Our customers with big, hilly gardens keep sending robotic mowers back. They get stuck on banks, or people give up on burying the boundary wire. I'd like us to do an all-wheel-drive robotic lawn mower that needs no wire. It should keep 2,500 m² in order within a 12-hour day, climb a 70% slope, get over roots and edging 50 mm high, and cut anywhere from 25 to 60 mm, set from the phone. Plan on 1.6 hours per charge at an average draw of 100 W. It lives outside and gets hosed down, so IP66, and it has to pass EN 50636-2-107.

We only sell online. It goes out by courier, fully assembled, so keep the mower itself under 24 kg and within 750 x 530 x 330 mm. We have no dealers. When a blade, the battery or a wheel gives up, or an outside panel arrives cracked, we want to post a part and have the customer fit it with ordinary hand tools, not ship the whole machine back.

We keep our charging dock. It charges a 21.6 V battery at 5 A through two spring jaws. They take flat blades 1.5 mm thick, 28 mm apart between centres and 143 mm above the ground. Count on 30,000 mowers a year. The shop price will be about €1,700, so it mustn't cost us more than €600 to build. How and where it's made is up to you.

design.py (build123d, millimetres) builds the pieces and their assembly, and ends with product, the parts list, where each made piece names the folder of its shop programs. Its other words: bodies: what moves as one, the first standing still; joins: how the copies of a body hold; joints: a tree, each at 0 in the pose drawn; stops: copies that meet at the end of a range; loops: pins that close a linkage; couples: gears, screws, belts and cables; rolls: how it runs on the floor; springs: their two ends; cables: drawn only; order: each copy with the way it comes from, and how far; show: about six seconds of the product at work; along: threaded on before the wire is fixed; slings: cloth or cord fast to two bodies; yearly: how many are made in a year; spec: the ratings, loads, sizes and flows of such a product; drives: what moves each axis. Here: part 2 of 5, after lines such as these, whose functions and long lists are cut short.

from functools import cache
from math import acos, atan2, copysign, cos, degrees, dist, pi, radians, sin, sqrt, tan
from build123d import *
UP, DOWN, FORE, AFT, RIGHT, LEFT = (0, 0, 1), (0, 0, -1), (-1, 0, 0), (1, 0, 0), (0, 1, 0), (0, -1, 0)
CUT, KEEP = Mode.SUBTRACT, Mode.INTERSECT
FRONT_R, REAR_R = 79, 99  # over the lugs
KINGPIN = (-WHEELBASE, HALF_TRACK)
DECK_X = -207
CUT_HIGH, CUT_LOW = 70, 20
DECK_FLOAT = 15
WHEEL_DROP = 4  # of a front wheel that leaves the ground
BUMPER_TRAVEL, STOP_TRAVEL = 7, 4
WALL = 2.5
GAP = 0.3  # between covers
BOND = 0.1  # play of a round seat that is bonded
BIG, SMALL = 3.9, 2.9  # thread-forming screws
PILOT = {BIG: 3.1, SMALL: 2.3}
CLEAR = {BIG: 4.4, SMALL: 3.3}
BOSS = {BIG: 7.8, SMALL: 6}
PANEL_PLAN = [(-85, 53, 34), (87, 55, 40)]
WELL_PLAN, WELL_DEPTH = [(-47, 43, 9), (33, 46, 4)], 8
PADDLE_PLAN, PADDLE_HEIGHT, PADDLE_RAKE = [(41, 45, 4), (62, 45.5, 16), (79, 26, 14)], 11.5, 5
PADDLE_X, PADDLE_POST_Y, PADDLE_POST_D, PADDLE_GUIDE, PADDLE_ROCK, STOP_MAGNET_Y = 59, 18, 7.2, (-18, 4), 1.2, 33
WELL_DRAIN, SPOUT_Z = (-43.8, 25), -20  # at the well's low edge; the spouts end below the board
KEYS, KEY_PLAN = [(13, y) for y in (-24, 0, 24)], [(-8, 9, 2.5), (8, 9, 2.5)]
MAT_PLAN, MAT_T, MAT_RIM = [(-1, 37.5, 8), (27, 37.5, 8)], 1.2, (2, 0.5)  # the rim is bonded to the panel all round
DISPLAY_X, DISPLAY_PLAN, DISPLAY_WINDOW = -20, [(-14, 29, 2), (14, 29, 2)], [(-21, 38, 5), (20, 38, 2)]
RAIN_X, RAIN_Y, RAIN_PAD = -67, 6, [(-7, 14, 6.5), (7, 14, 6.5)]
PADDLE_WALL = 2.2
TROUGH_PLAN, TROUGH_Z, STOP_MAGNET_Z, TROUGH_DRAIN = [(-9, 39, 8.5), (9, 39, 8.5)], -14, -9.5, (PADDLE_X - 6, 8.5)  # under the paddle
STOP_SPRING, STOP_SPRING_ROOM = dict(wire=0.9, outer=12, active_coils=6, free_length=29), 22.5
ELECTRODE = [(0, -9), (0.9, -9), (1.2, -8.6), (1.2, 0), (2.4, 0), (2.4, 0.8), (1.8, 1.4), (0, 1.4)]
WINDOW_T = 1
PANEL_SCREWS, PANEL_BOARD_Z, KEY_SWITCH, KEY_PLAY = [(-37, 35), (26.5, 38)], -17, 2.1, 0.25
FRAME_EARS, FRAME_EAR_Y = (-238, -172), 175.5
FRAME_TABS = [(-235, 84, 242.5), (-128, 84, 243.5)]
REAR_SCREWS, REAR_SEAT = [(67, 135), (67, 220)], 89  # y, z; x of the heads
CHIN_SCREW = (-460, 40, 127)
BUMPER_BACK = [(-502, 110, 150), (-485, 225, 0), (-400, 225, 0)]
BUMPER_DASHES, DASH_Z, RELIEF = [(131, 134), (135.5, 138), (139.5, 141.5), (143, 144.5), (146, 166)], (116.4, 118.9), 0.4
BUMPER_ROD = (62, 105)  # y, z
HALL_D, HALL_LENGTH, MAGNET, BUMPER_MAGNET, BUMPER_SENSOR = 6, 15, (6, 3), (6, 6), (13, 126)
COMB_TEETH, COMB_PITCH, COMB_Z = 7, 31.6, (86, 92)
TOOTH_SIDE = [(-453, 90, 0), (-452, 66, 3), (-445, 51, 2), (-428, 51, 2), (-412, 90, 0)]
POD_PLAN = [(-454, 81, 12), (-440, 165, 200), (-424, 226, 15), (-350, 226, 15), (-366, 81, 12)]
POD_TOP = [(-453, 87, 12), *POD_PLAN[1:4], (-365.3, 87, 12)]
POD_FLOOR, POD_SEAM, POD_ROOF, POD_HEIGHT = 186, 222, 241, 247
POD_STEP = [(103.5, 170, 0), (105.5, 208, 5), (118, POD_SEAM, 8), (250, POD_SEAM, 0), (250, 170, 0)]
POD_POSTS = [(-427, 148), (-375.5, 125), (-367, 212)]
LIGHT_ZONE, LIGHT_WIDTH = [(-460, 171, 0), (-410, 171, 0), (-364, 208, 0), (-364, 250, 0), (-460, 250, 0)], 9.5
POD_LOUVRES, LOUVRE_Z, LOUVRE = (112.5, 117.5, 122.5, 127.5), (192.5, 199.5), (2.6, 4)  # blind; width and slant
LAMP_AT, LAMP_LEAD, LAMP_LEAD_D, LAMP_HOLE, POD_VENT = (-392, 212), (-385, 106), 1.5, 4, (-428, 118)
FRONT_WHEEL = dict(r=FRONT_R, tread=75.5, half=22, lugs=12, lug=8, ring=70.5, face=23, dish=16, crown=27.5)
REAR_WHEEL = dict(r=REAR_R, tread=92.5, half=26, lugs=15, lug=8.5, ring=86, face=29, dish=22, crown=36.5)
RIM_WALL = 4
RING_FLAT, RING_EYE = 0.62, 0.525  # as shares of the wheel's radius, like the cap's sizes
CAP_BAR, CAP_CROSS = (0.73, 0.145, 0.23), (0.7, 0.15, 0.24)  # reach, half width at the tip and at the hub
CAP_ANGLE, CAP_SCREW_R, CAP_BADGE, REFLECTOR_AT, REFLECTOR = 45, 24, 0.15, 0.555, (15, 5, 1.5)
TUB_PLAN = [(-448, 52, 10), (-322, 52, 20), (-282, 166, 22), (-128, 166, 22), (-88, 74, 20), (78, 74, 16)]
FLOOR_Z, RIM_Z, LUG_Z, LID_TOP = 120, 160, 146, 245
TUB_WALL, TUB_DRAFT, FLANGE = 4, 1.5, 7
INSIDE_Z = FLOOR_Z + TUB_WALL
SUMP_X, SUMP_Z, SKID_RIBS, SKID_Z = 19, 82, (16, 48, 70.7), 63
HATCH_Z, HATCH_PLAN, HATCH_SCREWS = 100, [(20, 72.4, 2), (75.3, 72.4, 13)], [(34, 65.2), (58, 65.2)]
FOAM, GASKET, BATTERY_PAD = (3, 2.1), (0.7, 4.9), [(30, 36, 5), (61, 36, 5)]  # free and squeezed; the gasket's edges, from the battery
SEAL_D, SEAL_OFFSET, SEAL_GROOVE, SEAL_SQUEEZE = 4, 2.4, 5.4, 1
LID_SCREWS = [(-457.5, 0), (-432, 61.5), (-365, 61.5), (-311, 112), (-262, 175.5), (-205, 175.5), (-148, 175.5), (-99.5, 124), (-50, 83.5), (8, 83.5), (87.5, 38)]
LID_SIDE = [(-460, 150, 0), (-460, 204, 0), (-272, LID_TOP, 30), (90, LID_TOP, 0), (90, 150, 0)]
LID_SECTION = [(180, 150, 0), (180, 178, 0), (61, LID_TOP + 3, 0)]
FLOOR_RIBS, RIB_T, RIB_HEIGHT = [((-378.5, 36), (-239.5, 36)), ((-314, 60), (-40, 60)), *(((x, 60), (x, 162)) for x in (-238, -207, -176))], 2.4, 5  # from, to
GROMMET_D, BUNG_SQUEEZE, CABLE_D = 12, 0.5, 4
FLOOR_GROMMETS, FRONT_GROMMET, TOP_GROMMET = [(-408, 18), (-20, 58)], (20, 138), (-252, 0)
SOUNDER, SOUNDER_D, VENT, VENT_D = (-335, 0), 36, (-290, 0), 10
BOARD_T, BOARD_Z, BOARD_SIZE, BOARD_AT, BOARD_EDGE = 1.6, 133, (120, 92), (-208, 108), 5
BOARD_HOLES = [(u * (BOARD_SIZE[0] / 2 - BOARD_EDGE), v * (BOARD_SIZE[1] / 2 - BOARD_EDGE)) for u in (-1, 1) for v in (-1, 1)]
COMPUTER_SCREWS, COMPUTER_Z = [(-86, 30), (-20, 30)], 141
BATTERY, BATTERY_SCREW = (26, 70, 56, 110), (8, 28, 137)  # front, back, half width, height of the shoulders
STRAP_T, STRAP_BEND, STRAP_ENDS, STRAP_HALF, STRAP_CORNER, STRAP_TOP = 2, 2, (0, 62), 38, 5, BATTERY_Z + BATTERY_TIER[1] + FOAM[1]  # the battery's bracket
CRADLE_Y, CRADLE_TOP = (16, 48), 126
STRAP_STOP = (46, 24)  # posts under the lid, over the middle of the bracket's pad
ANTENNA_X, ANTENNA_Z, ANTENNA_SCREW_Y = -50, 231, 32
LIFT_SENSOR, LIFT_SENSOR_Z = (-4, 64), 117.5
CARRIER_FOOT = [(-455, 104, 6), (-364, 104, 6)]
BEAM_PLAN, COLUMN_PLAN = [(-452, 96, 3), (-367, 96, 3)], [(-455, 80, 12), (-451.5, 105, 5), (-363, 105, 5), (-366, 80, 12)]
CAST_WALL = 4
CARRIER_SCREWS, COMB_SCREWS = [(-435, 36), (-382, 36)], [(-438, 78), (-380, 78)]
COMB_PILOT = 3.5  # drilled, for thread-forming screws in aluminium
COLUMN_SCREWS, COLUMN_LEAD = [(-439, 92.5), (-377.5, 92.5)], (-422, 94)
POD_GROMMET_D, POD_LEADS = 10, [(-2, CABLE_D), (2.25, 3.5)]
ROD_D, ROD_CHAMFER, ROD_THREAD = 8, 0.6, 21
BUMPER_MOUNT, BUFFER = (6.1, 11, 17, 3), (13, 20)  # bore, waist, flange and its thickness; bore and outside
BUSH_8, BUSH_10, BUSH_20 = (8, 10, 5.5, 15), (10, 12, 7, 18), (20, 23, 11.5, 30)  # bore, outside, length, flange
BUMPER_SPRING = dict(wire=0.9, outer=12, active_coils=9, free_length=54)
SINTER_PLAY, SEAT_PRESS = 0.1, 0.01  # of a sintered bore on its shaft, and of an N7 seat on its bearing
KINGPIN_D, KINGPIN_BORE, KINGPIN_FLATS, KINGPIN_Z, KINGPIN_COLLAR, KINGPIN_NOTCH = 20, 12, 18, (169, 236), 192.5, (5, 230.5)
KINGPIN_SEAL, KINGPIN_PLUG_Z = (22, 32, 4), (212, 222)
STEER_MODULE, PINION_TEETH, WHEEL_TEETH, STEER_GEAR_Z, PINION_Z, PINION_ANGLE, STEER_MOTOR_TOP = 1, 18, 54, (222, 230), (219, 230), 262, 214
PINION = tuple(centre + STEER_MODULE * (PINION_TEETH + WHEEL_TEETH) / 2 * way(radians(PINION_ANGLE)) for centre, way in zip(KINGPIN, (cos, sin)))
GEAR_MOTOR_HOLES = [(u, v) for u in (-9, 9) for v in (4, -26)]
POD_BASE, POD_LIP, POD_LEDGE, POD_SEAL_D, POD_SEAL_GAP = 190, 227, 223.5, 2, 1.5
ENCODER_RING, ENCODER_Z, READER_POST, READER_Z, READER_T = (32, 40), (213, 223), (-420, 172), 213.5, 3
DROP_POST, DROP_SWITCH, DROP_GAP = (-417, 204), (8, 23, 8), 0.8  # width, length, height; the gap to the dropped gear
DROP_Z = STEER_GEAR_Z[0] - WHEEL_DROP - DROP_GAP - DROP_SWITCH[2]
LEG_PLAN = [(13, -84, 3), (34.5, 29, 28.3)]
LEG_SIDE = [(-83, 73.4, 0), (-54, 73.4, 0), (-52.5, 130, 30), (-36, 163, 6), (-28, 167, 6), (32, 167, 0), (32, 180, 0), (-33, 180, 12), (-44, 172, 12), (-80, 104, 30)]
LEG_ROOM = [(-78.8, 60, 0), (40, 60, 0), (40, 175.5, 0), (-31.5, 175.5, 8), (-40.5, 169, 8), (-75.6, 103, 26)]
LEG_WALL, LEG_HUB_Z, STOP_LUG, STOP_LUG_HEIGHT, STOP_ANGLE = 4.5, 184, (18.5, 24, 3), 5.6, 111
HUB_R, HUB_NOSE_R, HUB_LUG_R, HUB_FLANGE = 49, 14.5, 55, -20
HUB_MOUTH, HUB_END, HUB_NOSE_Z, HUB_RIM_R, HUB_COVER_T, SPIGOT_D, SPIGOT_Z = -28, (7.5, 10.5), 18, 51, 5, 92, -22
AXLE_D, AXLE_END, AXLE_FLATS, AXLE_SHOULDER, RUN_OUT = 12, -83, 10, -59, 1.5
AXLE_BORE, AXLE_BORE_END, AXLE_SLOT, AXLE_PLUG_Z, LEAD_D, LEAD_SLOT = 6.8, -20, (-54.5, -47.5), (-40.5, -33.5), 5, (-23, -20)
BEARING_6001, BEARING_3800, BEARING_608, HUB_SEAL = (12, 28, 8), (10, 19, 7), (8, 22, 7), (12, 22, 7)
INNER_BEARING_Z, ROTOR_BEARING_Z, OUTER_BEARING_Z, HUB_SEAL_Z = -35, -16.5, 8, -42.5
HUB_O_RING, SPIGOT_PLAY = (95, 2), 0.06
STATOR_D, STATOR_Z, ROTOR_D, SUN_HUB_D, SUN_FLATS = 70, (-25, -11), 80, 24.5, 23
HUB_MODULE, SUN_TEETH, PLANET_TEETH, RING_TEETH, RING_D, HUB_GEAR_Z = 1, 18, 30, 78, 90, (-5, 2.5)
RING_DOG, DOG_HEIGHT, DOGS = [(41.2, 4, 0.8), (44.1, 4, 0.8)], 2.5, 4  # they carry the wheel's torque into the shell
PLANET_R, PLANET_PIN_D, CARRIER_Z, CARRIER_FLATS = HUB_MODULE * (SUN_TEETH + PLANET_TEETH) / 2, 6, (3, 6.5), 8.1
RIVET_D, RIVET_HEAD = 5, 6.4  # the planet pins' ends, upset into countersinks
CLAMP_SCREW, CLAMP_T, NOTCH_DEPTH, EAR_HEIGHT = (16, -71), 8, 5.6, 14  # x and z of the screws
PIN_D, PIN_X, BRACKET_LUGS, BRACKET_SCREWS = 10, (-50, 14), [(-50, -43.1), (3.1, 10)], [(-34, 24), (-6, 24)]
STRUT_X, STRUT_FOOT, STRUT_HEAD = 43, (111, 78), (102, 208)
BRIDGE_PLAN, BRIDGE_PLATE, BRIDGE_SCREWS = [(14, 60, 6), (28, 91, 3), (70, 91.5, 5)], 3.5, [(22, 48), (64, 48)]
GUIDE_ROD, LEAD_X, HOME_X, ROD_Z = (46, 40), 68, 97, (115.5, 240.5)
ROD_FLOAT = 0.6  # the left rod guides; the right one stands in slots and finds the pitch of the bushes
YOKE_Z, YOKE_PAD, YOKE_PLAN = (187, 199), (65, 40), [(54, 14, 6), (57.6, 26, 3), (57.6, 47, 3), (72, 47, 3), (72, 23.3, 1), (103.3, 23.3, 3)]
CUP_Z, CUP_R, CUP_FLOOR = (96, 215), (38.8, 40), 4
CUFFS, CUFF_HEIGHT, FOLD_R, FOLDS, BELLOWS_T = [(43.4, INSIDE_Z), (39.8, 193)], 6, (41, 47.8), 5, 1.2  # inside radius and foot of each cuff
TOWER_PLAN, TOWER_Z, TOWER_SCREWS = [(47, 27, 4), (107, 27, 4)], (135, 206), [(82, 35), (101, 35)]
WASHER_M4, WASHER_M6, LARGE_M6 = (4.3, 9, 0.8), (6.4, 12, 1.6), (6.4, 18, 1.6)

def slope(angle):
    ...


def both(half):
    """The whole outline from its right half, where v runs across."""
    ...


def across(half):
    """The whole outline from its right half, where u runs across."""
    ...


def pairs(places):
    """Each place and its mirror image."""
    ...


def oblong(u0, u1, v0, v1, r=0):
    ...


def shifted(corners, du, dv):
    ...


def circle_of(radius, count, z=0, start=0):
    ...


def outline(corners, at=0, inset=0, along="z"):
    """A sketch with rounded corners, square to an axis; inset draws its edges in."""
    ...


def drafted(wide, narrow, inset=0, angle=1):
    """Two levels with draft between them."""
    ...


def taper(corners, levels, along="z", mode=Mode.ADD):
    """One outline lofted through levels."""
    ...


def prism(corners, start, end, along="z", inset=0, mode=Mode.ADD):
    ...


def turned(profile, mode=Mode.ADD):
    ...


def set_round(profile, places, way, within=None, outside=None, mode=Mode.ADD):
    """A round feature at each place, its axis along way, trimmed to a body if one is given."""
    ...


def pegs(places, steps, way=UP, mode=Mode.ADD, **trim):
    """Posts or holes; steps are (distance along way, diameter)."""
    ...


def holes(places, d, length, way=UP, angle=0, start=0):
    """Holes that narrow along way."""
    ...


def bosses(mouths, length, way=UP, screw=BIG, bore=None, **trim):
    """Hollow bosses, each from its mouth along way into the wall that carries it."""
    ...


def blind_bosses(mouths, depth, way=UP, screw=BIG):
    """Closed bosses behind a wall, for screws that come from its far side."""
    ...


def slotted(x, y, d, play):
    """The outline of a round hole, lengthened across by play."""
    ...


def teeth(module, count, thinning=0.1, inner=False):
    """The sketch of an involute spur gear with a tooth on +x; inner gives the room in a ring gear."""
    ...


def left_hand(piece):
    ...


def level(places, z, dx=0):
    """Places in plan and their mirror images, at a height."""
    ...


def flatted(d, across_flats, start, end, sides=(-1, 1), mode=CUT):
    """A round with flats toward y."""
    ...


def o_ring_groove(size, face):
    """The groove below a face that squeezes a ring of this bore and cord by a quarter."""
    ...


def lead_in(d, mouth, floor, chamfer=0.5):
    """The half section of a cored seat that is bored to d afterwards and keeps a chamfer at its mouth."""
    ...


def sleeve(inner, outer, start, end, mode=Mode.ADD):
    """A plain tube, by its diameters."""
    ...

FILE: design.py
@cache
def make_comb():
    low, high = COMB_Z
    with BuildPart() as tooth:
        taper(oblong(-460, -405, -1.9, 1.9), drafted(low + 1, 50, 0, 0.6))
        loft([outline(oblong(-460, -448.5, -4, 4), low + 1), outline(oblong(-460, -449.3, -3.3, 3.3), 66), outline(oblong(-460, -449.6, -3, 3), 50)], ruled=True)
        prism(TOOTH_SIDE, -6, 6, "y", mode=KEEP)
    with BuildPart() as comb:
        taper(both(CARRIER_FOOT), drafted(high, low, 0, 3))
        taper(both(CARRIER_FOOT), drafted(high, low + 3, 3, 3), mode=CUT)
        with Locations([(0, COMB_PITCH * (k - COMB_TEETH // 2)) for k in range(COMB_TEETH)]):
            add(tooth.part)
        screws = pairs([(*place, low) for place in COMB_SCREWS])
        pegs(screws, [(2, 9), (high - low, 8.6)])
        holes(screws, 4.6, 7, UP, 0.6)
    return comb.part


# ======== Covers of the steering pods, drawn on the right


@cache
def pod_step(grow=0):
    """Where the gearcase shows below the pod's shell."""
    with BuildPart() as body:
        prism(POD_STEP, -470, -330, "x", -grow)
    return body.part


@cache
def make_right_pod_shell():
    def cap(inset, below):
        lean = lambda z: inset + (z - POD_SEAM) * slope(1)
        return [outline(POD_PLAN, POD_FLOOR + GAP - below, lean(POD_FLOOR)), outline(POD_PLAN, POD_ROOF - 3 - inset * 0.6, lean(POD_ROOF - 3)), outline(POD_TOP, POD_ROOF - inset, 2.2 + inset * 0.6)]

    with BuildPart() as shell:
        loft(cap(0, 0), ruled=True)
        loft(cap(WALL, 1), ruled=True, mode=CUT)
        add(pod_step(0), mode=CUT)
        holes([(*place, POD_ROOF) for place in POD_POSTS], 3.4, 3, DOWN)
        holes([(*LAMP_LEAD, POD_ROOF)], LAMP_HOLE, 3, DOWN)
    return shell.part


@cache
def light_strip(grow=0):
    with BuildPart() as zone:
        taper(LIGHT_ZONE, drafted(POD_ROOF, POD_HEIGHT + 1, -grow, 2))
        taper(POD_TOP, drafted(POD_HEIGHT + 1, POD_ROOF, LIGHT_WIDTH + grow, 2), mode=CUT)
    return zone.part


@cache
def make_right_pod_lid():
    with BuildPart() as lid:
        taper(POD_TOP, [(POD_ROOF, 2.8), (POD_ROOF + 2, 3), (POD_HEIGHT, 11)])
        taper(POD_TOP, [(POD_ROOF, 5.2), (POD_ROOF + 0.8, 5.3), (POD_HEIGHT - 2, 12)], mode=CUT)
        add(light_strip(GAP), mode=CUT)
    return lid.part


@cache
def make_right_light_guide():
    with BuildPart() as guide:
        for step in range(3):
            taper(POD_TOP, drafted(POD_ROOF, POD_ROOF + 1.2 * (step + 1), 3 + 1.3 * step, 10))
        add(light_strip(0), mode=KEEP)
    return guide.part


def make_left_pod_shell():
    return left_hand(make_right_pod_shell())


def make_left_pod_lid():
    return left_hand(make_right_pod_lid())


def make_left_light_guide():
    return left_hand(make_right_light_guide())


# ======== Control panel


@cache
def make_control_panel():
    floor, pocket = -WELL_DEPTH, -STOP_TRAVEL
    (low, top), trough = PADDLE_GUIDE, shifted(both(TROUGH_PLAN), PADDLE_X, 0)
    with BuildPart() as panel:
        taper(both(PANEL_PLAN), drafted(-WALL, 0, 0, 3))
        taper(both(WELL_PLAN), drafted(-1, floor - 2, -2, 15))
        taper(both(PADDLE_PLAN), drafted(-1, pocket - 2, -2.6, 3))
        pegs(level([WELL_DRAIN], -2), [(0, 6.8), (-2 - SPOUT_Z, 6.3)], DOWN)
        taper(both(WELL_PLAN), drafted(0, floor, 0, 15), mode=CUT)
        holes(level([WELL_DRAIN], 0), 3.6, -SPOUT_Z, DOWN, 0.6)
        taper(both(PADDLE_PLAN), drafted(0, pocket, -0.8, 3), mode=CUT)
        taper(trough, drafted(pocket - 1, TROUGH_Z - 1.5, -2))
        taper(trough, drafted(pocket, TROUGH_Z), mode=CUT)
        holes(level([TROUGH_DRAIN], TROUGH_Z), 3, 1.5, DOWN)
        taper(shifted(both(RAIN_PAD), RAIN_X, 0), drafted(0, 1.5, 0, 25))
        holes(pairs([(RAIN_X, RAIN_Y, 1.5)]), 2.5, 5, DOWN)
        prism(shifted(both(DISPLAY_PLAN), DISPLAY_X, 0), floor - 3, floor, mode=CUT)
        for x, y in KEYS:
            prism(shifted(both(KEY_PLAN), x, y), floor - 3, floor, inset=-GAP, mode=CUT)
        for side in (-1, 1):
            guide = slotted(PADDLE_X, side * PADDLE_POST_Y, PADDLE_POST_D + 0.25, PADDLE_ROCK)
            taper(guide, [(low, -1.8), (TROUGH_Z - 1, -1.9), (top, -1.6)])
            taper(guide, drafted(top, low, 0, 0.6), mode=CUT)
        bosses(pairs([(x, y, PANEL_BOARD_Z) for x, y in PANEL_SCREWS]), floor - 1 - PANEL_BOARD_Z, UP, SMALL)
    return panel.part


@cache
def make_display_window():
    with BuildPart() as window:
        prism(both(DISPLAY_WINDOW), 0, WINDOW_T)
    return window.part


@cache
def make_keypad():
    width, height = MAT_RIM
    mat = -WELL_DEPTH - 2 - height
    with BuildPart() as keypad:
        prism(both(MAT_PLAN), mat - MAT_T, mat + height)
        prism(both(MAT_PLAN), mat, mat + height, inset=width, mode=CUT)
        for x, y in KEYS:
            taper(shifted(both(KEY_PLAN), x, y), drafted(mat, mat + 4, 0, 5))
        pegs([(x, y, mat - MAT_T) for x, y in KEYS], [(0, 4), (mat - MAT_T - PANEL_BOARD_Z - KEY_SWITCH - KEY_PLAY, 3.6)], DOWN)
        pegs(level([(6, 12), (20, 12), (13, 35.2)], mat - 1), [(0, 3.6), (mat - 1 - PANEL_BOARD_Z, 3.2)], DOWN)  # feet on the board
    return keypad.part


@cache
def make_stop_paddle():
    plan, seat, low = both(PADDLE_PLAN), TROUGH_Z + STOP_SPRING_ROOM, PADDLE_GUIDE[0]
    top = [(x - (x > 50) * 2, y * 0.9, r) for x, y, r in plan]
    raked = lambda corners, z, inset: outline(corners, z, inset).rotate(Axis((PADDLE_X, 0, z), LEFT), PADDLE_RAKE)
    posts, magnets, middle = level([(PADDLE_X, PADDLE_POST_Y)], low), level([(PADDLE_X, STOP_MAGNET_Y)], STOP_MAGNET_Z), [(PADDLE_X, 0, STOP_MAGNET_Z)]
    with BuildPart() as paddle:
        loft([outline(plan, 0), raked(plan, PADDLE_HEIGHT - 4, 0.8), raked(top, PADDLE_HEIGHT, 3)], ruled=True)
        loft([outline(plan, 0, PADDLE_WALL), raked(plan, PADDLE_HEIGHT - 5, 2.9), raked(top, PADDLE_HEIGHT - PADDLE_WALL, 3.8)], ruled=True, mode=CUT)
        pegs(posts, [(0, PADDLE_POST_D - 0.6), (PADDLE_HEIGHT - 1 - low, PADDLE_POST_D)])
        holes(posts, PILOT[SMALL], PADDLE_HEIGHT - 4 - low, UP, 0.5)
        pegs([(PADDLE_X, 0, seat)], [(0, STOP_SPRING["outer"] + 1), (1.8, STOP_SPRING["outer"] + 1.4)])  # a level seat for the spring
        pegs(middle + magnets, [(0, 9), (seat + 1.3 - STOP_MAGNET_Z, 9.5)])
        pegs(middle + magnets, [(0, MAGNET[0] + BOND), (MAGNET[1], MAGNET[0] + BOND), (MAGNET[1], 5.4), (seat - STOP_MAGNET_Z, 5)], mode=CUT)
    return paddle.part


@cache
def make_rain_electrode():
    with BuildPart() as pin:
        turned(ELECTRODE)
    return pin.part


# ======== Wheels


def wheel_of(end):
    return FRONT_WHEEL if end == "front" else REAR_WHEEL


@cache
def rim(end):
    w = wheel_of(end)
    barrel, dish_z, inboard = w["ring"] + 1.5, w["dish"], -w["half"]
    socket, lean = HUB_R + 0.8, (dish_z - inboard) * slope(1)
    with BuildPart() as part:
        turned([(HUB_NOSE_R + 0.3, dish_z - WALL), (socket - 0.7, dish_z - WALL), (socket, HUB_FLANGE), (HUB_LUG_R + 7, HUB_FLANGE), (HUB_LUG_R + 9, inboard), (barrel - lean, inboard),
                (barrel, dish_z + 2), (barrel - RIM_WALL, dish_z + 2), (barrel - RIM_WALL - lean, inboard + RIM_WALL), (HUB_LUG_R + 10.5, inboard + RIM_WALL), (HUB_LUG_R + 8.5, HUB_FLANGE + RIM_WALL),
                (socket + RIM_WALL, HUB_FLANGE + RIM_WALL), (socket + RIM_WALL - 0.8, dish_z), (HUB_NOSE_R + 0.3, dish_z)])
        with BuildPart(mode=Mode.PRIVATE) as rib:
            taper(oblong(socket + 0.5, barrel - 1.5, -1.2, 1.2), drafted(inboard, dish_z - 3, -0.1, 0.6))
            turned([(0, HUB_FLANGE + 1.5), (HUB_LUG_R + 7.7, HUB_FLANGE + 1.5), (HUB_LUG_R + 9.7, inboard + 1.5), (barrel - 2.2, inboard + 1.5), (barrel - 1.5, dish_z), (0, dish_z)], KEEP)
        with PolarLocations(0, 4, 30), PolarLocations(0, 2, 0, 60):
            add(rib.part)
        seats = circle_of(HUB_LUG_R, 4, HUB_FLANGE)
        pegs(seats, [(1, BOSS[BIG] + 1), (14, BOSS[BIG] + 0.6)])
        holes(seats, PILOT[BIG], 14, UP, 0.6)
        holes(circle_of(CAP_SCREW_R, 2, dish_z), CLEAR[SMALL], 3, DOWN)
    return part.part


@cache
def tyre(end):
    w = wheel_of(end)
    barrel, top, half, tread = w["ring"] + 1.5, w["dish"] + 2, w["half"], w["tread"]
    lean = (w["dish"] + half) * slope(1)
    with BuildPart() as part:
        turned([(barrel - lean, -half), (tread - 2.2, -half), (tread - 0.8, 2 - half), (tread, 0), (tread - 0.8, half - 1.5), (tread - 2, half), (w["ring"] + 0.8, half), (w["ring"] + 2 * GAP, top), (barrel, top)])
        for side in (-1, 1):
            with BuildPart(mode=Mode.PRIVATE) as lug:
                shape = [(tread - 3, -w["lug"] / 2 - 0.7, 0), (w["r"], 0.4 - w["lug"] / 2, 0.8), (w["r"], w["lug"] / 2 - 0.4, 0.8), (tread - 3, w["lug"] / 2 + 0.7, 0)]
                taper(shape, [(0, 0), (side * (half - 3.5), 0.45), (side * (half - 1.6), 1.3)])
            with PolarLocations(0, w["lugs"], CAP_ANGLE + (side > 0) * 180 / w["lugs"]):
                add(lug.part)
    return part.part


def cap_arm(w, sizes, turned_round=False):
    reach, tip, hub = (w["r"] * share for share in sizes)
    corners = both([(-reach, tip, 3), (0, hub + 1.5, 60), (reach, tip, 3)])
    return [(v, u, r) for u, v, r in corners] if turned_round else corners


@cache
def wheel_ring(end):
    w = wheel_of(end)
    outer, flat, eye, face, seat = w["ring"], w["r"] * RING_FLAT, w["r"] * RING_EYE, w["face"], w["dish"]
    arms = [cap_arm(w, CAP_BAR), cap_arm(w, CAP_CROSS, True)]
    with BuildPart() as solid:
        turned([(eye, seat), (outer - 3.3, seat), (outer - 3.2, seat + 2), (outer, seat + 2), (outer - 0.2, face - 1.5), (outer - 2.5, face), (flat, face), (eye + 0.2, face - 4)])
    with BuildPart() as room:
        turned([(eye + 2, seat - 1), (outer - 5, seat - 1), (outer - 5.2, face - 2), (flat + 0.5, face - 2), (eye + 2.2, face - 5.6)])
        for arm in arms:
            taper(arm, drafted(face, seat - 1, -2.6, 2), mode=CUT)
    with BuildPart() as ring:
        add(solid.part)
        add(room.part, mode=CUT)
        for arm in arms:
            taper(arm, drafted(face + 1, seat + 2, -0.55, 2), mode=CUT)
    return ring.part


@cache
def cap_body(end, inset=0):
    w = wheel_of(end)
    base, reach = w["dish"] + 2 - inset, w["r"] * CAP_BAR[0]
    with BuildPart() as body:
        for sizes, crossed, top, tip in ((CAP_CROSS, True, w["crown"] - 3.5, w["face"]), (CAP_BAR, False, w["crown"], w["face"] + 1)):
            with BuildPart(mode=Mode.PRIVATE) as arm:
                arc = [(-reach - 2, base - 1, 0), (-reach - 2, tip, 0), (0, top + (top - tip) * 0.35, reach ** 2 / (top - tip) * 0.37), (reach + 2, tip, 0), (reach + 2, base - 1, 0)]
                prism([(u, v - inset * (v > base), r) for u, v, r in arc], -40, 40, "x" if crossed else "y")
                bevel = 0 if crossed else 1.1
                taper(cap_arm(w, sizes, crossed), [(base, inset), (tip - 0.5 - inset * 0.5, inset + 0.25), (top + 1, inset + 0.6 + bevel * (top + 1.5 - tip))], mode=KEEP)
            add(arm.part)
    return body.part


def reflector_seats(end):
    """Where the two reflectors lie on the cap's bar."""
    w = wheel_of(end)
    reach, x, rise = w["r"] * CAP_BAR[0] + 2, w["r"] * REFLECTOR_AT, (w["crown"] - w["face"] - 1) * 1.35
    return [Rot(0, 0, turn) * Location((x, 0, w["face"] + 1 + rise * (1 - x / reach) - 1), (0, degrees(atan2(rise, reach)), 0)) for turn in (0, 180)]


@cache
def wheel_cap(end):
    w = wheel_of(end)
    length, width, _ = REFLECTOR
    with BuildPart() as pocket:
        taper(oblong(-length / 2, length / 2, -width / 2, width / 2, 1), drafted(0, 3, -0.15, -15))
    with BuildPart() as cap:
        add(cap_body(end, 0))
        add(cap_body(end, 2.2), mode=CUT)
        bosses(circle_of(CAP_SCREW_R, 2, w["dish"]), 15, UP, SMALL, within=cap_body(end, 1.1) + Solid.make_cylinder(40, w["dish"] + 2))
        pegs([(0, 0, w["crown"] - 1)], [(0, 2 * w["r"] * CAP_BADGE), (2, 2 * w["r"] * CAP_BADGE + 0.6)], mode=CUT)
        add([seat * pocket.part for seat in reflector_seats(end)], mode=CUT)
    return cap.part


@cache
def make_reflector():
    length, width, thickness = REFLECTOR
    with BuildPart() as reflector:
        taper(oblong(-length / 2, length / 2, -width / 2, width / 2, 1), drafted(0, thickness, 0, 15))
    return reflector.part


def make_front_rim():
    return rim("front")


def make_rear_rim():
    return rim("rear")


def make_front_tyre():
    return tyre("front")


def make_rear_tyre():
    return tyre("rear")


def make_front_ring():
    return wheel_ring("front")


def make_rear_ring():
    return wheel_ring("rear")


def make_front_cap():
    return wheel_cap("front")


def make_rear_cap():
    return wheel_cap("rear")


# ======== Sealed tub and lid


@cache
def tub_body(inset=0):
    low = HATCH_Z + inset
    with BuildPart() as body:
        taper(both(TUB_PLAN), drafted(RIM_Z, low, inset, TUB_DRAFT))
        prism([(-470, 60, 0), (SUMP_X + 1.5, 60, 0), (SUMP_X, FLOOR_Z, 1.5), (-470, FLOOR_Z, 0)], -200, 200, "y", -inset, CUT)
    return body.part


def battery_plan(grow=0):
    front, back, half, _ = BATTERY
    return oblong(front - grow, back + grow, -half - grow, half + grow, 6 + grow)


def panel_bosses(body, screw_at):
    """Two closed bosses on the back wall, for the rear panel."""
    mouths = pairs([(REAR_SEAT - WALL, *screw_at)])
    bosses(mouths, 15, FORE, outside=body)


def front_grommets():
    y, z = FRONT_GROMMET
    return pairs([(TUB_PLAN[0][0] + (RIM_Z - z) * slope(TUB_DRAFT), y, z)])

@cache
def tub_blank():
    """The tub without what its side cores form."""
    plan, cuff, half = both(TUB_PLAN), 2 * CUFFS[0][0], RIB_T / 2
    lugs, ears = level(LID_SCREWS, RIM_Z), level([(x, FRAME_EAR_Y) for x in FRAME_EARS], RIM_Z)
    with BuildPart() as groove:
        taper(plan, drafted(RIM_Z + 1, RIM_Z - SEAL_D, -SEAL_OFFSET - SEAL_GROOVE / 2))
        taper(plan, drafted(RIM_Z - SEAL_D - 1, RIM_Z + 2, SEAL_GROOVE / 2 - SEAL_OFFSET - 0.1), mode=CUT)
    with BuildPart() as tub:
        add(tub_body(0))
        taper(plan, drafted(RIM_Z, RIM_Z - 6, -FLANGE))
        pegs(lugs + ears, [(0, BOSS[BIG] + 0.4), (RIM_Z - LUG_Z, BOSS[BIG])], DOWN)
        add([tub_body(TUB_WALL), groove.part], mode=CUT)
        taper(battery_plan(0.6), drafted(HATCH_Z + TUB_WALL, HATCH_Z), mode=CUT)
        for (x0, y0), (x1, y1) in FLOOR_RIBS:
            for side in (-1, 1):
                taper([(x, side * y, 0) for x, y, _ in oblong(x0 - half, x1 + half, y0 - half, y1 + half)], drafted(INSIDE_Z - 1, INSIDE_Z + RIB_HEIGHT))
        for side in (-1, 1):  # the battery's cradle
            ribs = [(x - half, x + half, BATTERY[2] + 0.8, TUB_PLAN[-1][1] - 3) for x, _ in HATCH_SCREWS] + [(BATTERY[1] + 0.8, TUB_PLAN[-1][0] - 3, y - half, y + half) for y in CRADLE_Y]
            for rib in ribs:
                taper([(x, side * y, 0) for x, y, _ in oblong(*rib)], drafted(HATCH_Z + TUB_WALL - 1, CRADLE_TOP, 0, 0.6))
        holes(lugs, PILOT[BIG], 15, DOWN, 0.6)
        holes([(x, y, LUG_Z) for x, y, _ in ears], PILOT[BIG], 15, UP, 0.6)
        blind_bosses(level(CARRIER_SCREWS + BRACKET_SCREWS, FLOOR_Z) + level(HATCH_SCREWS, HATCH_Z), 13)
        for mouths, screw in ((board_screws(0), SMALL), (level(COMPUTER_SCREWS, COMPUTER_Z), SMALL), (pairs([BATTERY_SCREW]), BIG), (level(TOWER_SCREWS, TOWER_Z[0], DECK_X), BIG)):
            bosses(mouths, mouths[0][2] - INSIDE_Z + 1, DOWN, screw)
        lowest = YOKE_Z[0] - CUT_HIGH + CUT_LOW
        bosses(level([YOKE_PAD], lowest, DECK_X), lowest - INSIDE_Z + 1, DOWN)
        for mouths, d, floor, wall in ((level([GUIDE_ROD], INSIDE_Z, DECK_X), ROD_D, ROD_Z[0], WALL), (level([LIFT_SENSOR], INSIDE_Z), HALL_D, LIFT_SENSOR_Z, 1.5)):  # blind sockets
            pegs(mouths, [(1, d + 5), (INSIDE_Z - floor + wall, d + 4.6)], DOWN)
            holes(mouths, d + 2.5 * BOND, INSIDE_Z - floor, DOWN, 0.6)
        slot = slotted(DECK_X + GUIDE_ROD[0], GUIDE_ROD[1], ROD_D + 2.5 * BOND + 0.02, 2 * ROD_FLOAT)
        taper(slot, drafted(INSIDE_Z, ROD_Z[0], 0, 0.6), mode=CUT)
        pegs([(DECK_X, 0, INSIDE_Z)], [(-1, cuff + 0.1), (CUFF_HEIGHT, cuff - 0.05)])
        bosses([(*SOUNDER, INSIDE_Z + 3)], 4, DOWN, bore=SOUNDER_D + BOND)
        bosses([(*VENT, INSIDE_Z + 4)], 5, DOWN, bore=VENT_D + BOND)
        holes([(DECK_X, 0, INSIDE_Z + CUFF_HEIGHT)], 2 * CUP_R[1] + 2, TUB_WALL + CUFF_HEIGHT, DOWN, 1)
        holes(level(FLOOR_GROMMETS, INSIDE_Z), GROMMET_D, TUB_WALL, DOWN, 0.6)
        holes([(SOUNDER[0] + x, y, INSIDE_Z) for x, y, _ in [(0, 0, 0), *circle_of(10.5, 6)]], 7.5, TUB_WALL, DOWN, 1)
        holes([(*VENT, INSIDE_Z)], 3, TUB_WALL, DOWN)
    return tub.part


@cache
def make_tub():
    with BuildPart() as tub:
        add(tub_blank())
        bosses(pairs([CHIN_SCREW]), 14, AFT, SMALL)
        panel_bosses(tub_body(TUB_WALL / 2), REAR_SCREWS[0])
        holes(front_grommets(), GROMMET_D, TUB_WALL + 1, AFT, start=-1)
    return tub.part


def board_screws(lift=BOARD_T):
    return pairs([(BOARD_AT[0] + u, BOARD_AT[1] + v, BOARD_Z + lift) for u, v in BOARD_HOLES])


@cache
def lid_body(inset=0):
    with BuildPart() as body:
        taper(both(TUB_PLAN), drafted(RIM_Z - inset, LID_TOP + 5, inset, TUB_DRAFT))
        prism(LID_SIDE, -200, 200, "y", inset, KEEP)
        prism(across(LID_SECTION), -470, 100, "x", inset, KEEP)
    return body.part


@cache
def lid_blank():
    """The lid without what its side cores form."""
    plan, top = both(TUB_PLAN), RIM_Z + TUB_WALL
    with BuildPart() as tongue:
        taper(plan, drafted(RIM_Z + 1, RIM_Z - SEAL_SQUEEZE, -SEAL_OFFSET - 2.2, 3))
        taper(plan, drafted(RIM_Z - 2, RIM_Z + 2, 2.1 - SEAL_OFFSET - 0.1, 3), mode=CUT)
    with BuildPart() as lid:
        add(lid_body(0))
        taper(plan, drafted(RIM_Z, top, -FLANGE))
        pegs(level(LID_SCREWS, RIM_Z), [(0, 10), (TUB_WALL, 9.8)])
        add(lid_body(TUB_WALL), mode=CUT)
        add(tongue.part)
        holes(level(LID_SCREWS, top), CLEAR[BIG], TUB_WALL, DOWN)
        pegs(pairs(FRAME_TABS), [(0, BOSS[BIG]), (16, BOSS[BIG] + 0.35)], DOWN, outside=lid_body(TUB_WALL / 2))
        pegs(pairs(FRAME_TABS), [(4, BOSS[BIG] + 0.5), (14.5, BOSS[BIG])], DOWN, within=lid_body(TUB_WALL / 2))
        holes(pairs(FRAME_TABS), PILOT[BIG], 12, DOWN, 0.6)
        blind_bosses(level(BRIDGE_SCREWS, LID_TOP), 11, DOWN)
        bosses(level([(ANTENNA_X, ANTENNA_SCREW_Y)], ANTENNA_Z), LID_TOP - ANTENNA_Z - 1, UP, SMALL)
        mouth, ceiling = ROD_Z[1] - 3.5, LID_TOP - TUB_WALL
        for side, play in ((-1, 0), (1, 2 * ROD_FLOAT)):
            socket = slotted(DECK_X + GUIDE_ROD[0], side * GUIDE_ROD[1], ROD_D + 0.2, play)
            taper(socket, drafted(ceiling + 1, mouth, -2.4))
            taper(socket, [(mouth, -0.7), (mouth + 0.7, 0), (ceiling + 0.3, 0.04)], mode=CUT)
        bosses([(DECK_X + CUP_R[1] - 1.4, 0, CUP_Z[1] + DECK_FLOAT)], 12, UP)  # the deck's upper stop
        bosses(level([STRAP_STOP], STRAP_TOP + STRAP_T + GAP), 10, UP)  # they stop the battery's bracket when the mower is upside down
        holes([(*TOP_GROMMET, LID_TOP)], GROMMET_D, TUB_WALL, DOWN, 0.6)
    return lid.part


@cache
def make_lid():
    with BuildPart() as lid:
        add(lid_blank())
        panel_bosses(lid_body(TUB_WALL / 2), REAR_SCREWS[1])
    return lid.part


@cache
def make_battery_bracket():
    (front, back), t, r, x = STRAP_ENDS, STRAP_T, STRAP_BEND, BATTERY[0] - GAP
    foot, top = BATTERY_SCREW[2], STRAP_TOP
    with BuildPart() as bracket:
        prism([(front, foot, 0), (x, foot, r + t), (x, top, r), (back, top, 0), (back, top + t, 0), (x - t, top + t, r + t), (x - t, foot + t, r), (front, foot + t, 0)], -STRAP_HALF, STRAP_HALF, "y")
        prism(oblong(front, back, -STRAP_HALF, STRAP_HALF, STRAP_CORNER), foot, top + t, mode=KEEP)
        holes(pairs([BATTERY_SCREW]), CLEAR[BIG], t)
    return bracket.part


@cache
def make_battery_hatch():
    top, (front, _, _), (back, half, _) = HATCH_Z - FOAM[1], *HATCH_PLAN
    middle = sum(x for x, _ in HATCH_SCREWS) / 2
    with BuildPart() as hatch:
        taper(battery_plan(GASKET[1]), drafted(top, SUMP_Z, 0, TUB_DRAFT))
        taper(both(HATCH_PLAN), drafted(top, top - TUB_WALL, 0, TUB_DRAFT))
        for y in SKID_RIBS:
            outer = y > BATTERY[2]
            for side in (-1, 1):
                taper(oblong(front + 2.5, back - 6.5 - 6 * outer, side * y - 1.5, side * y + 1.5), drafted(top - 1 if outer else SUMP_Z + 1, SKID_Z, 0, 0.6))
        taper(oblong(middle - RIB_T / 2, middle + RIB_T / 2, 1.5 - half, half - 1.5), drafted(top - 1, SUMP_Z + 1))
        taper(battery_plan(GASKET[1] - TUB_WALL), drafted(top, SUMP_Z + TUB_WALL, 0, TUB_DRAFT), mode=CUT)
        pegs(level(HATCH_SCREWS, top), [(0, BOSS[BIG]), (FOAM[1], BOSS[BIG] - 0.2)])  # they set the gasket's squeeze
        holes(level(HATCH_SCREWS, HATCH_Z), CLEAR[BIG] + 0.1, FOAM[1] + TUB_WALL, DOWN, 0.6)
    return hatch.part


def make_hatch_gasket():
    with BuildPart() as gasket:
        prism(battery_plan(GASKET[1]), 0, FOAM[0])
        prism(battery_plan(GASKET[0]), 0, FOAM[0], mode=CUT)
    return gasket.part


def make_battery_pad():
    with BuildPart() as pad:
        prism(both(BATTERY_PAD), 0, FOAM[0])
    return pad.part


def cord_ring(plan, z, inset, d):
    path = outline(plan, z, inset).outer_wire()
    with BuildPart() as cord:
        with BuildSketch(Plane(path @ 0, z_dir=path % 0)):
            Circle(d / 2)
        sweep(path=path)
    return cord.part


def make_lid_seal():
    return cord_ring(both(TUB_PLAN), RIM_Z - SEAL_D / 2, -SEAL_OFFSET, SEAL_D)


@cache
def make_right_pod_seal():
    return cord_ring(POD_PLAN, POD_LEDGE + POD_SEAL_D / 2, WALL + POD_SEAL_GAP / 2, POD_SEAL_D)


# ======== Front carrier and bumper guides


def beam_faces():
    """Where the bumper's rods pass through the front and the back of the carrier."""
    lean = (BUMPER_ROD[1] - BUSH_8[3] / 2 - COMB_Z[1]) * slope(1)
    return BEAM_PLAN[0][0] + lean, BEAM_PLAN[1][0] - lean


@cache
def carrier_casting():
    low, roof = COMB_Z[1], POD_FLOOR - 4
    with BuildPart() as carrier:
        for inset, mode in ((0, Mode.ADD), (CAST_WALL, CUT)):
            taper(both(BEAM_PLAN), drafted(low, FLOOR_Z - inset, inset, 1 + inset / 4), mode=mode)
            for side in (-1, 1):
                taper([(x, side * y, r) for x, y, r in COLUMN_PLAN], drafted(low, roof if inset else POD_FLOOR, inset, 1 if inset else 0.75), mode=mode)
        pegs(level(COLUMN_SCREWS, roof + 1), [(0, 10.5), (11, 9.6)], DOWN)
        holes(level(COLUMN_SCREWS, POD_FLOOR), 3.9, 15, DOWN, 1.2)
        pegs(level(COMB_SCREWS, low), [(0, BOSS[BIG]), (FLOOR_Z - low - 1, BOSS[BIG] + 1)])
        holes(level(COMB_SCREWS, low), COMB_PILOT - 0.4, 9, UP, 2)
        holes(level([COLUMN_LEAD], POD_FLOOR), POD_GROMMET_D + 1.4, 4, DOWN, 3)
        holes(level(CARRIER_SCREWS, FLOOR_Z), CLEAR[BIG] + 0.4, CAST_WALL, DOWN, 3)
        holes(level(FLOOR_GROMMETS[:1], FLOOR_Z), 26, CAST_WALL, DOWN, 3)
    return carrier.part


@cache
def make_front_carrier():
    with BuildPart() as carrier:
        add(carrier_casting())
        holes(level(COMB_SCREWS, COMB_Z[1]), COMB_PILOT, 10)
        holes(level(COLUMN_SCREWS, POD_FLOOR), 5, 15, DOWN)
        holes([(-460, side * BUMPER_ROD[0], BUMPER_ROD[1]) for side in (-1, 1)], BUSH_8[1], 100, AFT)
    return carrier.part


def bumper_rod_sizes():
    """The rod's length from its shoulder to its clip, and the fitted length of its spring."""
    front, back = beam_faces()
    seat = BUMPER_BACK[0][0] + WALL + BUMPER_MOUNT[3] + LARGE_M6[2]
    return back + 1 - seat, front - 1 - seat


def make_bumper_rod():
    r, clip, tip = ROD_D / 2, bumper_rod_sizes()[0], -ROD_THREAD
    with BuildPart() as rod:
        turned([(0, tip), (3 - ROD_CHAMFER, tip), (3, tip + ROD_CHAMFER), (3, -1.5), (2.3, -1.5), (2.3, 0), (r, 0), (r, clip), (3, clip), (3, clip + 0.8), (r, clip + 0.8),
                (r, clip + 3), (r - ROD_CHAMFER, clip + 3 + ROD_CHAMFER), (0, clip + 3 + ROD_CHAMFER)])
    return rod.part


def coil_spring(sizes, length):
    with BuildPart() as spring:
        sleeve(sizes["outer"] - 2 * sizes["wire"], sizes["outer"], 0, length)
    return spring.part


def make_bumper_spring():
    return coil_spring(BUMPER_SPRING, bumper_rod_sizes()[1])


def make_stop_spring():
    return coil_spring(STOP_SPRING, STOP_SPRING_ROOM)


# ======== Steering, drawn on the right


def kingpin_bores():
    """Diameter, mouth and floor of the seal's seat, and of the bore that takes both bushes."""
    flange = (BUSH_20[1] - BUSH_20[0]) / 2
    return [(KINGPIN_SEAL[1], POD_FLOOR, POD_FLOOR + KINGPIN_SEAL[2]), (BUSH_20[1], KINGPIN_COLLAR + flange, STEER_GEAR_Z[0] - WHEEL_DROP - flange)]


def pod_posts():
    """The top of each post that takes an M3 screw."""
    return [*((x, y, POD_ROOF - WALL) for x, y in POD_POSTS), (*READER_POST, READER_Z), (*DROP_POST, DROP_Z)]


def gear_motor_screws(z=POD_FLOOR):
    return [(PINION[0] + u, PINION[1] + v, z) for u, v in GEAR_MOTOR_HOLES]


@cache
def gearcase_outside(inset=0):
    with BuildPart() as body:
        taper(POD_PLAN, [(POD_SEAM + 1, inset), (POD_BASE, inset + 0.6), (POD_FLOOR, inset + 2)])
    return body.part


@cache
def gearcase_blank():
    """The casting without what its side core forms."""
    (seal_seat, (bore, foot, top)), axis, (inner, outer, half) = kingpin_bores(), [(*KINGPIN, 0)], STOP_LUG
    with BuildPart() as lug:
        taper(oblong(-half, half, inner, outer + 1.5), drafted(POD_FLOOR + 1, POD_FLOOR - STOP_LUG_HEIGHT, 0, 2))
    with BuildPart() as case:
        add(gearcase_outside())
        add(pod_step(-GAP), mode=KEEP)
        taper(POD_PLAN, drafted(POD_FLOOR, POD_LEDGE, 2.3))
        taper(POD_PLAN, drafted(POD_LEDGE, POD_LIP, WALL + POD_SEAL_GAP))
        taper(POD_PLAN, drafted(POD_LIP + 1, POD_BASE, 5.5, 1.4), mode=CUT)
        pegs(axis, [(POD_BASE - 1, 39), (foot + 1, 38.6), (foot + 5, 30.4), (top, 29.6)])
        for x, y, z in pod_posts():
            pegs([(x, y, 0)], [(POD_BASE - 1, 7.6), (z, 6.2)])
        set_round([(24.2, POD_FLOOR + 1), (24.5, POD_FLOOR - 3.5), (26.8, POD_FLOOR - 3.5), (27, POD_FLOOR + 1)], axis, UP)
        add([Pos(*KINGPIN) * Rot(0, 0, side * STOP_ANGLE) * lug.part for side in (-1, 1)])
        seal, lower, upper, room = lead_in(*seal_seat), lead_in(bore, foot, (foot + top) / 2), lead_in(bore, top, foot), BUSH_20[3] / 2 + 0.2
        set_round([(0, POD_FLOOR), *seal, (room + 0.15, seal[-1][1]), (room, foot), *lower, *upper[1::-1], (0, top)], axis, UP, mode=CUT)
        holes([(*place, POD_BASE) for place in COLUMN_SCREWS], 5.9, 5, DOWN, 3)
        holes([(*COLUMN_LEAD, POD_BASE)], POD_GROMMET_D + 0.1, 5, DOWN, 1.5)
        holes(gear_motor_screws() + [(*POD_VENT, POD_FLOOR)], 3.7, 5, UP, 3)
    return case.part


@cache
def gearcase_casting():
    (low, top), (width, slant) = LOUVRE_Z, LOUVRE
    with BuildPart() as louvres:
        for y in POD_LOUVRES:
            prism([(y + slant, low, 0), (y + slant + width, low, 0), (y + width, top, 0), (y, top, 0)], -460, -435, "x")
        add(gearcase_outside(RELIEF), mode=CUT)
    with BuildPart() as case:
        add(gearcase_blank())
        add(louvres.part, mode=CUT)
    return case.part


@cache
def make_right_gearcase():
    with BuildPart() as case:
        add(gearcase_casting())
        for d, mouth, floor in kingpin_bores():
            pegs([(*KINGPIN, 0)], [(z, d) for z in sorted((mouth, floor))], mode=CUT)
        pegs(pod_posts(), [(0, 3), (8, 3), (8, 2.5), (10, 2.5)], DOWN, CUT)
    return case.part


def make_left_gearcase():
    return left_hand(make_right_gearcase())


def kingpin_profile():
    (low, top), r, seal_r, groove = KINGPIN_Z, KINGPIN_D / 2, KINGPIN_SEAL[0] / 2, STEER_GEAR_Z[1]
    return [(r - 0.5, low), (r + 0.025, low + 1), (r + 0.025, LEG_HUB_Z), (seal_r, LEG_HUB_Z), (seal_r, KINGPIN_COLLAR - 0.5), (seal_r - 0.15, KINGPIN_COLLAR), (r, KINGPIN_COLLAR),
            (r, groove), (r - 0.5, groove), (r - 0.5, groove + 1.3), (r, groove + 1.3), (r, top - 0.6), (r - 0.6, top)]


@cache
def make_kingpin():
    low, top = KINGPIN_Z
    with BuildPart() as pin:
        turned([(KINGPIN_BORE / 2, low), *kingpin_profile(), (KINGPIN_BORE / 2, top)])
        for side in (-1, 1):
            prism(oblong(-12, 12, *sorted((side * KINGPIN_FLATS / 2, side * 12))), STEER_GEAR_Z[0], top, mode=CUT)
        prism(oblong(-KINGPIN_NOTCH[0] / 2, KINGPIN_NOTCH[0] / 2, 0, 12), KINGPIN_NOTCH[1], top, mode=CUT)  # it takes the cable round with it
    return pin.part


@cache
def make_steering_gear():
    (low, top), (inner, outer) = STEER_GEAR_Z, ENCODER_RING
    with BuildPart() as gear:
        extrude(Pos(0, 0, low) * teeth(STEER_MODULE, WHEEL_TEETH), top - low, dir=UP)
        sleeve(inner - 2 * BOND, outer + BOND, low, ENCODER_Z[1], CUT)
        flatted(KINGPIN_D + SINTER_PLAY, KINGPIN_FLATS + SINTER_PLAY, low, top)
    return gear.part


@cache
def make_steering_pinion():
    low, top = PINION_Z
    with BuildPart() as pinion:
        extrude(Pos(0, 0, low) * teeth(STEER_MODULE, PINION_TEETH), top - low, dir=UP)
        flatted(6 + BOND, 5 + BOND, low, top, (1,))
    return pinion.part


def axle_notch(z, start, end):
    """The seat for an axle at a height: round above, and flat-sided against its torque."""
    r, half = AXLE_D / 2, AXLE_FLATS / 2 + 0.05
    left, right = ((side * half, start, z + sqrt(r * r - half * half)) for side in (-1, 1))
    feet = [(side * (half + 0.25), start, z - 9) for side in (1, -1)]
    extrude(Face(Wire([Edge.make_three_point_arc(left, (0, start, z + r), right), *Wire.make_polygon([right, *feet, left], close=False).edges()])), end - start, dir=RIGHT, mode=CUT)


def clamp_ears(y, z):
    """The mouths of the axle clamp's two screws, for a wheel at y and z."""
    return [(side * CLAMP_SCREW[0], y + CLAMP_SCREW[1], z - NOTCH_DEPTH) for side in (-1, 1)]


def cast_ears(mouths):
    pegs(mouths, [(0, 11), (EAR_HEIGHT, 10.2)])
    holes(mouths, 3.9, EAR_HEIGHT, UP, 1.2)


@cache
def leg_casting():
    plan, foot, top, (inner, outer, half) = across(LEG_PLAN), FRONT_R - NOTCH_DEPTH, LEG_SIDE[6][1], STOP_LUG
    with BuildPart() as room:
        taper(plan, drafted(60, top, LEG_WALL - 0.2, 1))
        prism(LEG_ROOM, -40, 40, "x", mode=KEEP)
        prism([(AXLE_SHOULDER - 3.6, foot - 20, 0), (AXLE_SHOULDER - 0.6, foot - 20, 0), (AXLE_SHOULDER + 1.1, 160, 0), (AXLE_SHOULDER - 5.3, 160, 0)], -40, 40, "x", mode=CUT)
        pegs([(0, 0, KINGPIN_Z[0])], [(0, 27.4), (10, 28.4)], mode=CUT)
    with BuildPart() as leg:
        taper(plan, drafted(foot - 1, top + 1, 0, 0.7))
        prism(LEG_SIDE, -40, 40, "x", mode=KEEP)
        cast_ears(clamp_ears(0, FRONT_R))
        add(room.part, mode=CUT)
        pegs([(0, 0, top - 1)], [(0, 28.4), (LEG_HUB_Z - top + 1, 28)])
        taper(oblong(-half, half, inner, outer - 0.5), drafted(top - 1, top + STOP_LUG_HEIGHT, 0, 2))
        axle_notch(FRONT_R, AXLE_END - 5, AXLE_SHOULDER + 1)
        holes([(0, 0, LEG_HUB_Z)], KINGPIN_D - 0.2, 15, DOWN, 1.5)
    return leg.part


@cache
def make_steering_leg():
    with BuildPart() as leg:
        add(leg_casting())
        holes([(0, 0, LEG_HUB_Z)], KINGPIN_D, 15, DOWN)
        holes(clamp_ears(0, FRONT_R), 5, EAR_HEIGHT)
    return leg.part


@cache
def make_axle_clamp():
    x = CLAMP_SCREW[0]
    with BuildPart() as clamp:
        taper(oblong(-x - 7, x + 7, -12, 11.8, 6), drafted(0, -CLAMP_T, 0, 2))
        loft([outline(oblong(-11, 11, -1.6, 1.6, 1), 1 - CLAMP_T), outline(oblong(-7, 7, -1, 1, 0.6), -22)])
        holes([(side * x, 0, 0) for side in (-1, 1)], 5.9, CLAMP_T, DOWN, 3)
    return clamp.part


# ======== Hub motor


def lug_places(start, z):
    return circle_of(HUB_LUG_R, 4, z, start)


def shell_bores():
    """Diameter, mouth and floor of the seats for the cover, the ring gear and the outer bearing."""
    return [(SPIGOT_D, HUB_MOUTH, SPIGOT_Z), (RING_D, HUB_GEAR_Z[0] - 1, CARRIER_Z[0]), (BEARING_608[1] - SEAT_PRESS, HUB_END[0], OUTER_BEARING_Z + BEARING_608[2])]


@cache
def hub_shell_casting():
    (inner, outer), (spigot, ring, seat) = HUB_END, [lead_in(*bore, 0.3) for bore in shell_bores()]
    with BuildPart() as lug:
        taper(oblong(HUB_RIM_R - 3, HUB_LUG_R + 5.5, -6.5, 6.5, 2), drafted(HUB_MOUTH, HUB_FLANGE, 0, 1.2))
    with BuildPart() as pocket:
        taper(both([(RING_DOG[0][0] - 3, *RING_DOG[0][1:]), RING_DOG[1]]), drafted(CARRIER_Z[0] - 0.5, CARRIER_Z[0] + DOG_HEIGHT + 0.4, -0.2, 5))
    with BuildPart() as shell:
        turned([(HUB_RIM_R, HUB_MOUTH), (HUB_RIM_R - 0.3, HUB_FLANGE), (HUB_R - 0.2, HUB_FLANGE), (HUB_R - 1, outer - 3), (HUB_R - 4, outer), (HUB_NOSE_R - 0.2, outer), (HUB_NOSE_R - 0.5, HUB_NOSE_Z),
                (0, HUB_NOSE_Z), (0, HUB_NOSE_Z - 2.4), (8.3, HUB_NOSE_Z - 2.4), (8.5, seat[-1][1]), *seat[::-1], (RING_D / 2 - 4, inner), (RING_D / 2 - 2, ring[-1][1]), *ring[::-1],
                *spigot[::-1]])
        with PolarLocations(0, 8):
            add(lug.part)
        with PolarLocations(0, DOGS):
            add(pocket.part, mode=CUT)
        holes(lug_places(0, HUB_MOUTH), CLEAR[BIG] + 0.4, 8, UP, 2)
        holes(lug_places(45, HUB_MOUTH), 3.1, 8, UP, 2)
    return shell.part


@cache
def make_hub_shell():
    with BuildPart() as shell:
        add(hub_shell_casting())
        for d, mouth, floor in shell_bores():
            holes([(0, 0, mouth)], d, floor - mouth)
        holes(lug_places(45, HUB_MOUTH), 4, 8)
    return shell.part


def cover_bores():
    """Diameter, mouth and floor of the seats for the inner bearing and the seal."""
    return [(BEARING_6001[1] - SEAT_PRESS, INNER_BEARING_Z + BEARING_6001[2], INNER_BEARING_Z), (HUB_SEAL[1], INNER_BEARING_Z, HUB_SEAL_Z)]


@cache
def hub_cover_casting():
    back, r = HUB_MOUTH - HUB_COVER_T, SPIGOT_D / 2
    bearing, seal = [lead_in(*bore) for bore in cover_bores()]
    with BuildPart() as cover:
        turned([(7.3, HUB_SEAL_Z - 2), (13.6, HUB_SEAL_Z - 2), (14, INNER_BEARING_Z - 3), (17, INNER_BEARING_Z - 1), (17.4, back), (HUB_RIM_R - 0.2, back), (HUB_RIM_R, HUB_MOUTH),
                (r + 0.4, HUB_MOUTH), (r + 0.2, SPIGOT_Z - 2), (r - 0.6, SPIGOT_Z - 1), (r - 3, SPIGOT_Z - 1), (r - 3.4, HUB_MOUTH - 1), (17.4, HUB_MOUTH - 1), (17.2, bearing[0][1]),
                *bearing, (seal[0][0], bearing[-1][1]), *seal[1:], (7.5, seal[-1][1])])
        pegs(lug_places(45, back), [(0, 10.6), (HUB_COVER_T, 11)])
        o_ring_groove(HUB_O_RING, HUB_MOUTH)
        holes(lug_places(45, HUB_MOUTH), 4.8, HUB_COVER_T, DOWN, 3)
    return cover.part


@cache
def make_hub_cover():
    with BuildPart() as cover:
        add(hub_cover_casting())
        sleeve(SPIGOT_D - SPIGOT_PLAY, SPIGOT_D + 1.5, HUB_MOUTH, SPIGOT_Z, CUT)
        for d, mouth, floor in cover_bores():
            holes([(0, 0, mouth + 0.3)], d, mouth - floor + 0.3, DOWN)
    return cover.part


def axle_profile():
    r, collar, tip = AXLE_D / 2, INNER_BEARING_Z + BEARING_6001[2], OUTER_BEARING_Z + BEARING_608[2] - 0.5
    rotor_r, tip_r = BEARING_3800[0] / 2, BEARING_608[0] / 2
    return [(r - 0.8, AXLE_END), (r, AXLE_END + 1.5), (r, collar), (r + 1, collar), (r + 1, STATOR_Z[0]), (r + 0.015, STATOR_Z[0]), (r + 0.015, ROTOR_BEARING_Z - 0.5), (r - 0.3, ROTOR_BEARING_Z),
            (rotor_r, ROTOR_BEARING_Z), (rotor_r, OUTER_BEARING_Z - 0.3), (rotor_r - 0.3, OUTER_BEARING_Z), (tip_r, OUTER_BEARING_Z), (tip_r, tip - 0.5), (tip_r - 0.5, tip)]


@cache
def make_axle():
    """x points up."""
    profile, wide = axle_profile(), RUN_OUT + 0.1
    with BuildPart() as axle:
        turned([(AXLE_BORE / 2, AXLE_END), *profile, (0, profile[-1][1]), (0, AXLE_BORE_END + AXLE_BORE / 2 / slope(70)), (AXLE_BORE / 2, AXLE_BORE_END)])
        for side in (-1, 1):
            prism(oblong(*sorted((side * AXLE_FLATS / 2, side * 12)), AXLE_END - 5, AXLE_SHOULDER + wide, wide), -9, 9, "x", mode=CUT)
        with BuildSketch(Plane.XY.offset(CARRIER_Z[0])):  # a square for the planet carrier
            Circle(AXLE_D / 2)
            Rectangle(CARRIER_FLATS, CARRIER_FLATS, mode=CUT)
        extrude(amount=OUTER_BEARING_Z - CARRIER_Z[0], mode=CUT)
        with BuildSketch(Plane.YZ):
            for start, end in AXLE_SLOT, LEAD_SLOT:
                with Locations((0, (start + end) / 2)):
                    SlotCenterToCenter(end - start, LEAD_D, 90)
        extrude(amount=9, mode=CUT)
    return axle.part


@cache
def make_sun_gear():
    top, seat = HUB_GEAR_Z[0] - 1.5, ROTOR_BEARING_Z + BEARING_3800[2]
    with BuildPart() as sun:
        extrude(Pos(0, 0, top) * teeth(HUB_MODULE, SUN_TEETH), HUB_GEAR_Z[1] - top, dir=UP)
        flatted(SUN_HUB_D + 0.04, SUN_FLATS, ROTOR_BEARING_Z, top, mode=Mode.ADD)
        pegs([(0, 0, 0)], [(ROTOR_BEARING_Z, BEARING_3800[1] - SEAT_PRESS), (seat, BEARING_3800[1] - SEAT_PRESS), (seat, 15.5), (seat + 0.5, 15.5), (seat + 0.5, 10.6), (HUB_GEAR_Z[1], 10.6)], mode=CUT)
    return sun.part


@cache
def make_planet():
    low, top = HUB_GEAR_Z
    with BuildPart() as planet:
        extrude(Pos(0, 0, low) * teeth(HUB_MODULE, PLANET_TEETH), top - low, dir=UP)
        for face, way in ((low, 1), (top, -1)):
            turned([(5.3, face), (11.8, face), (11.5, face + way * 2.5), (5.6, face + way * 2.5)], CUT)
        holes([(0, 0, low)], PLANET_PIN_D + 0.2, top - low)
    return planet.part

@cache
def make_ring_gear():
    low, top = HUB_GEAR_Z[0], CARRIER_Z[0]
    with BuildPart() as dog:
        taper(both(RING_DOG), drafted(top, top + DOG_HEIGHT, 0, 6))
    with BuildPart() as ring:
        pegs([(0, 0, 0)], [(low, RING_D + 0.08), (top, RING_D + 0.08)])
        with PolarLocations(0, DOGS, CAP_ANGLE):
            add(dog.part)
        extrude(Location((0, 0, low), 180 / RING_TEETH) * teeth(HUB_MODULE, RING_TEETH, inner=True), top - low, dir=UP, mode=CUT)
    return ring.part


@cache
def planet_carrier_blank():
    low, top = CARRIER_Z
    with BuildPart() as carrier:
        prism([(x, y, 6) for x, y, _ in circle_of(PLANET_R + 12, 3)], low, top)
        pegs([(0, 0, 0)], [(top, 15), (OUTER_BEARING_Z - 0.3, 15)])
        with BuildSketch(Plane.XY.offset(low)):
            Circle((BEARING_3800[0] + SINTER_PLAY) / 2)
            Rectangle(CARRIER_FLATS + SINTER_PLAY, CARRIER_FLATS + SINTER_PLAY, mode=KEEP)
        extrude(amount=OUTER_BEARING_Z - low, mode=CUT)
    return carrier.part


def rivet_profile():
    """The riveted end of a planet pin, which fills its hole in the carrier."""
    low, top = CARRIER_Z
    return [(RIVET_D / 2, low), (RIVET_D / 2, top - (RIVET_HEAD - RIVET_D) / 2), (RIVET_HEAD / 2, top), (0, top)]


@cache
def make_planet_carrier():
    with BuildPart() as carrier:
        add(planet_carrier_blank())
        set_round([(0, CARRIER_Z[0]), *rivet_profile()], circle_of(PLANET_R, 3), UP, mode=CUT)
    return carrier.part


def planet_pin_profile(riveted=True):
    head, r, (low, top), shank = HUB_GEAR_Z[0] - 0.2, PLANET_PIN_D / 2, CARRIER_Z, RIVET_D / 2 - 0.02
    end = rivet_profile() if riveted else [(shank, low), (shank, top), (shank - 0.3, top + 0.3), (0, top + 0.3)]
    return [(0, head - 1.2), (4.3, head - 1.2), (4.3, head), (r, head), (r, low), *end]


def make_planet_pin():
    with BuildPart() as pin:
        turned(planet_pin_profile())
    return pin.part


# ======== Rear suspension, drawn on the right


def cheeks(profiles, across_fork):
    """The two sides of a strut's fork, from their outlines and their section."""
    for side, profile in zip((-1, 1), profiles):
        with BuildPart(mode=Mode.PRIVATE) as cheek:
            prism([(STRUT_X + side * x, z, 0) for x, z in across_fork], 60, 130, "y")
            prism(profile, STRUT_X - 20, STRUT_X + 20, "x", mode=KEEP)
        add(cheek.part)
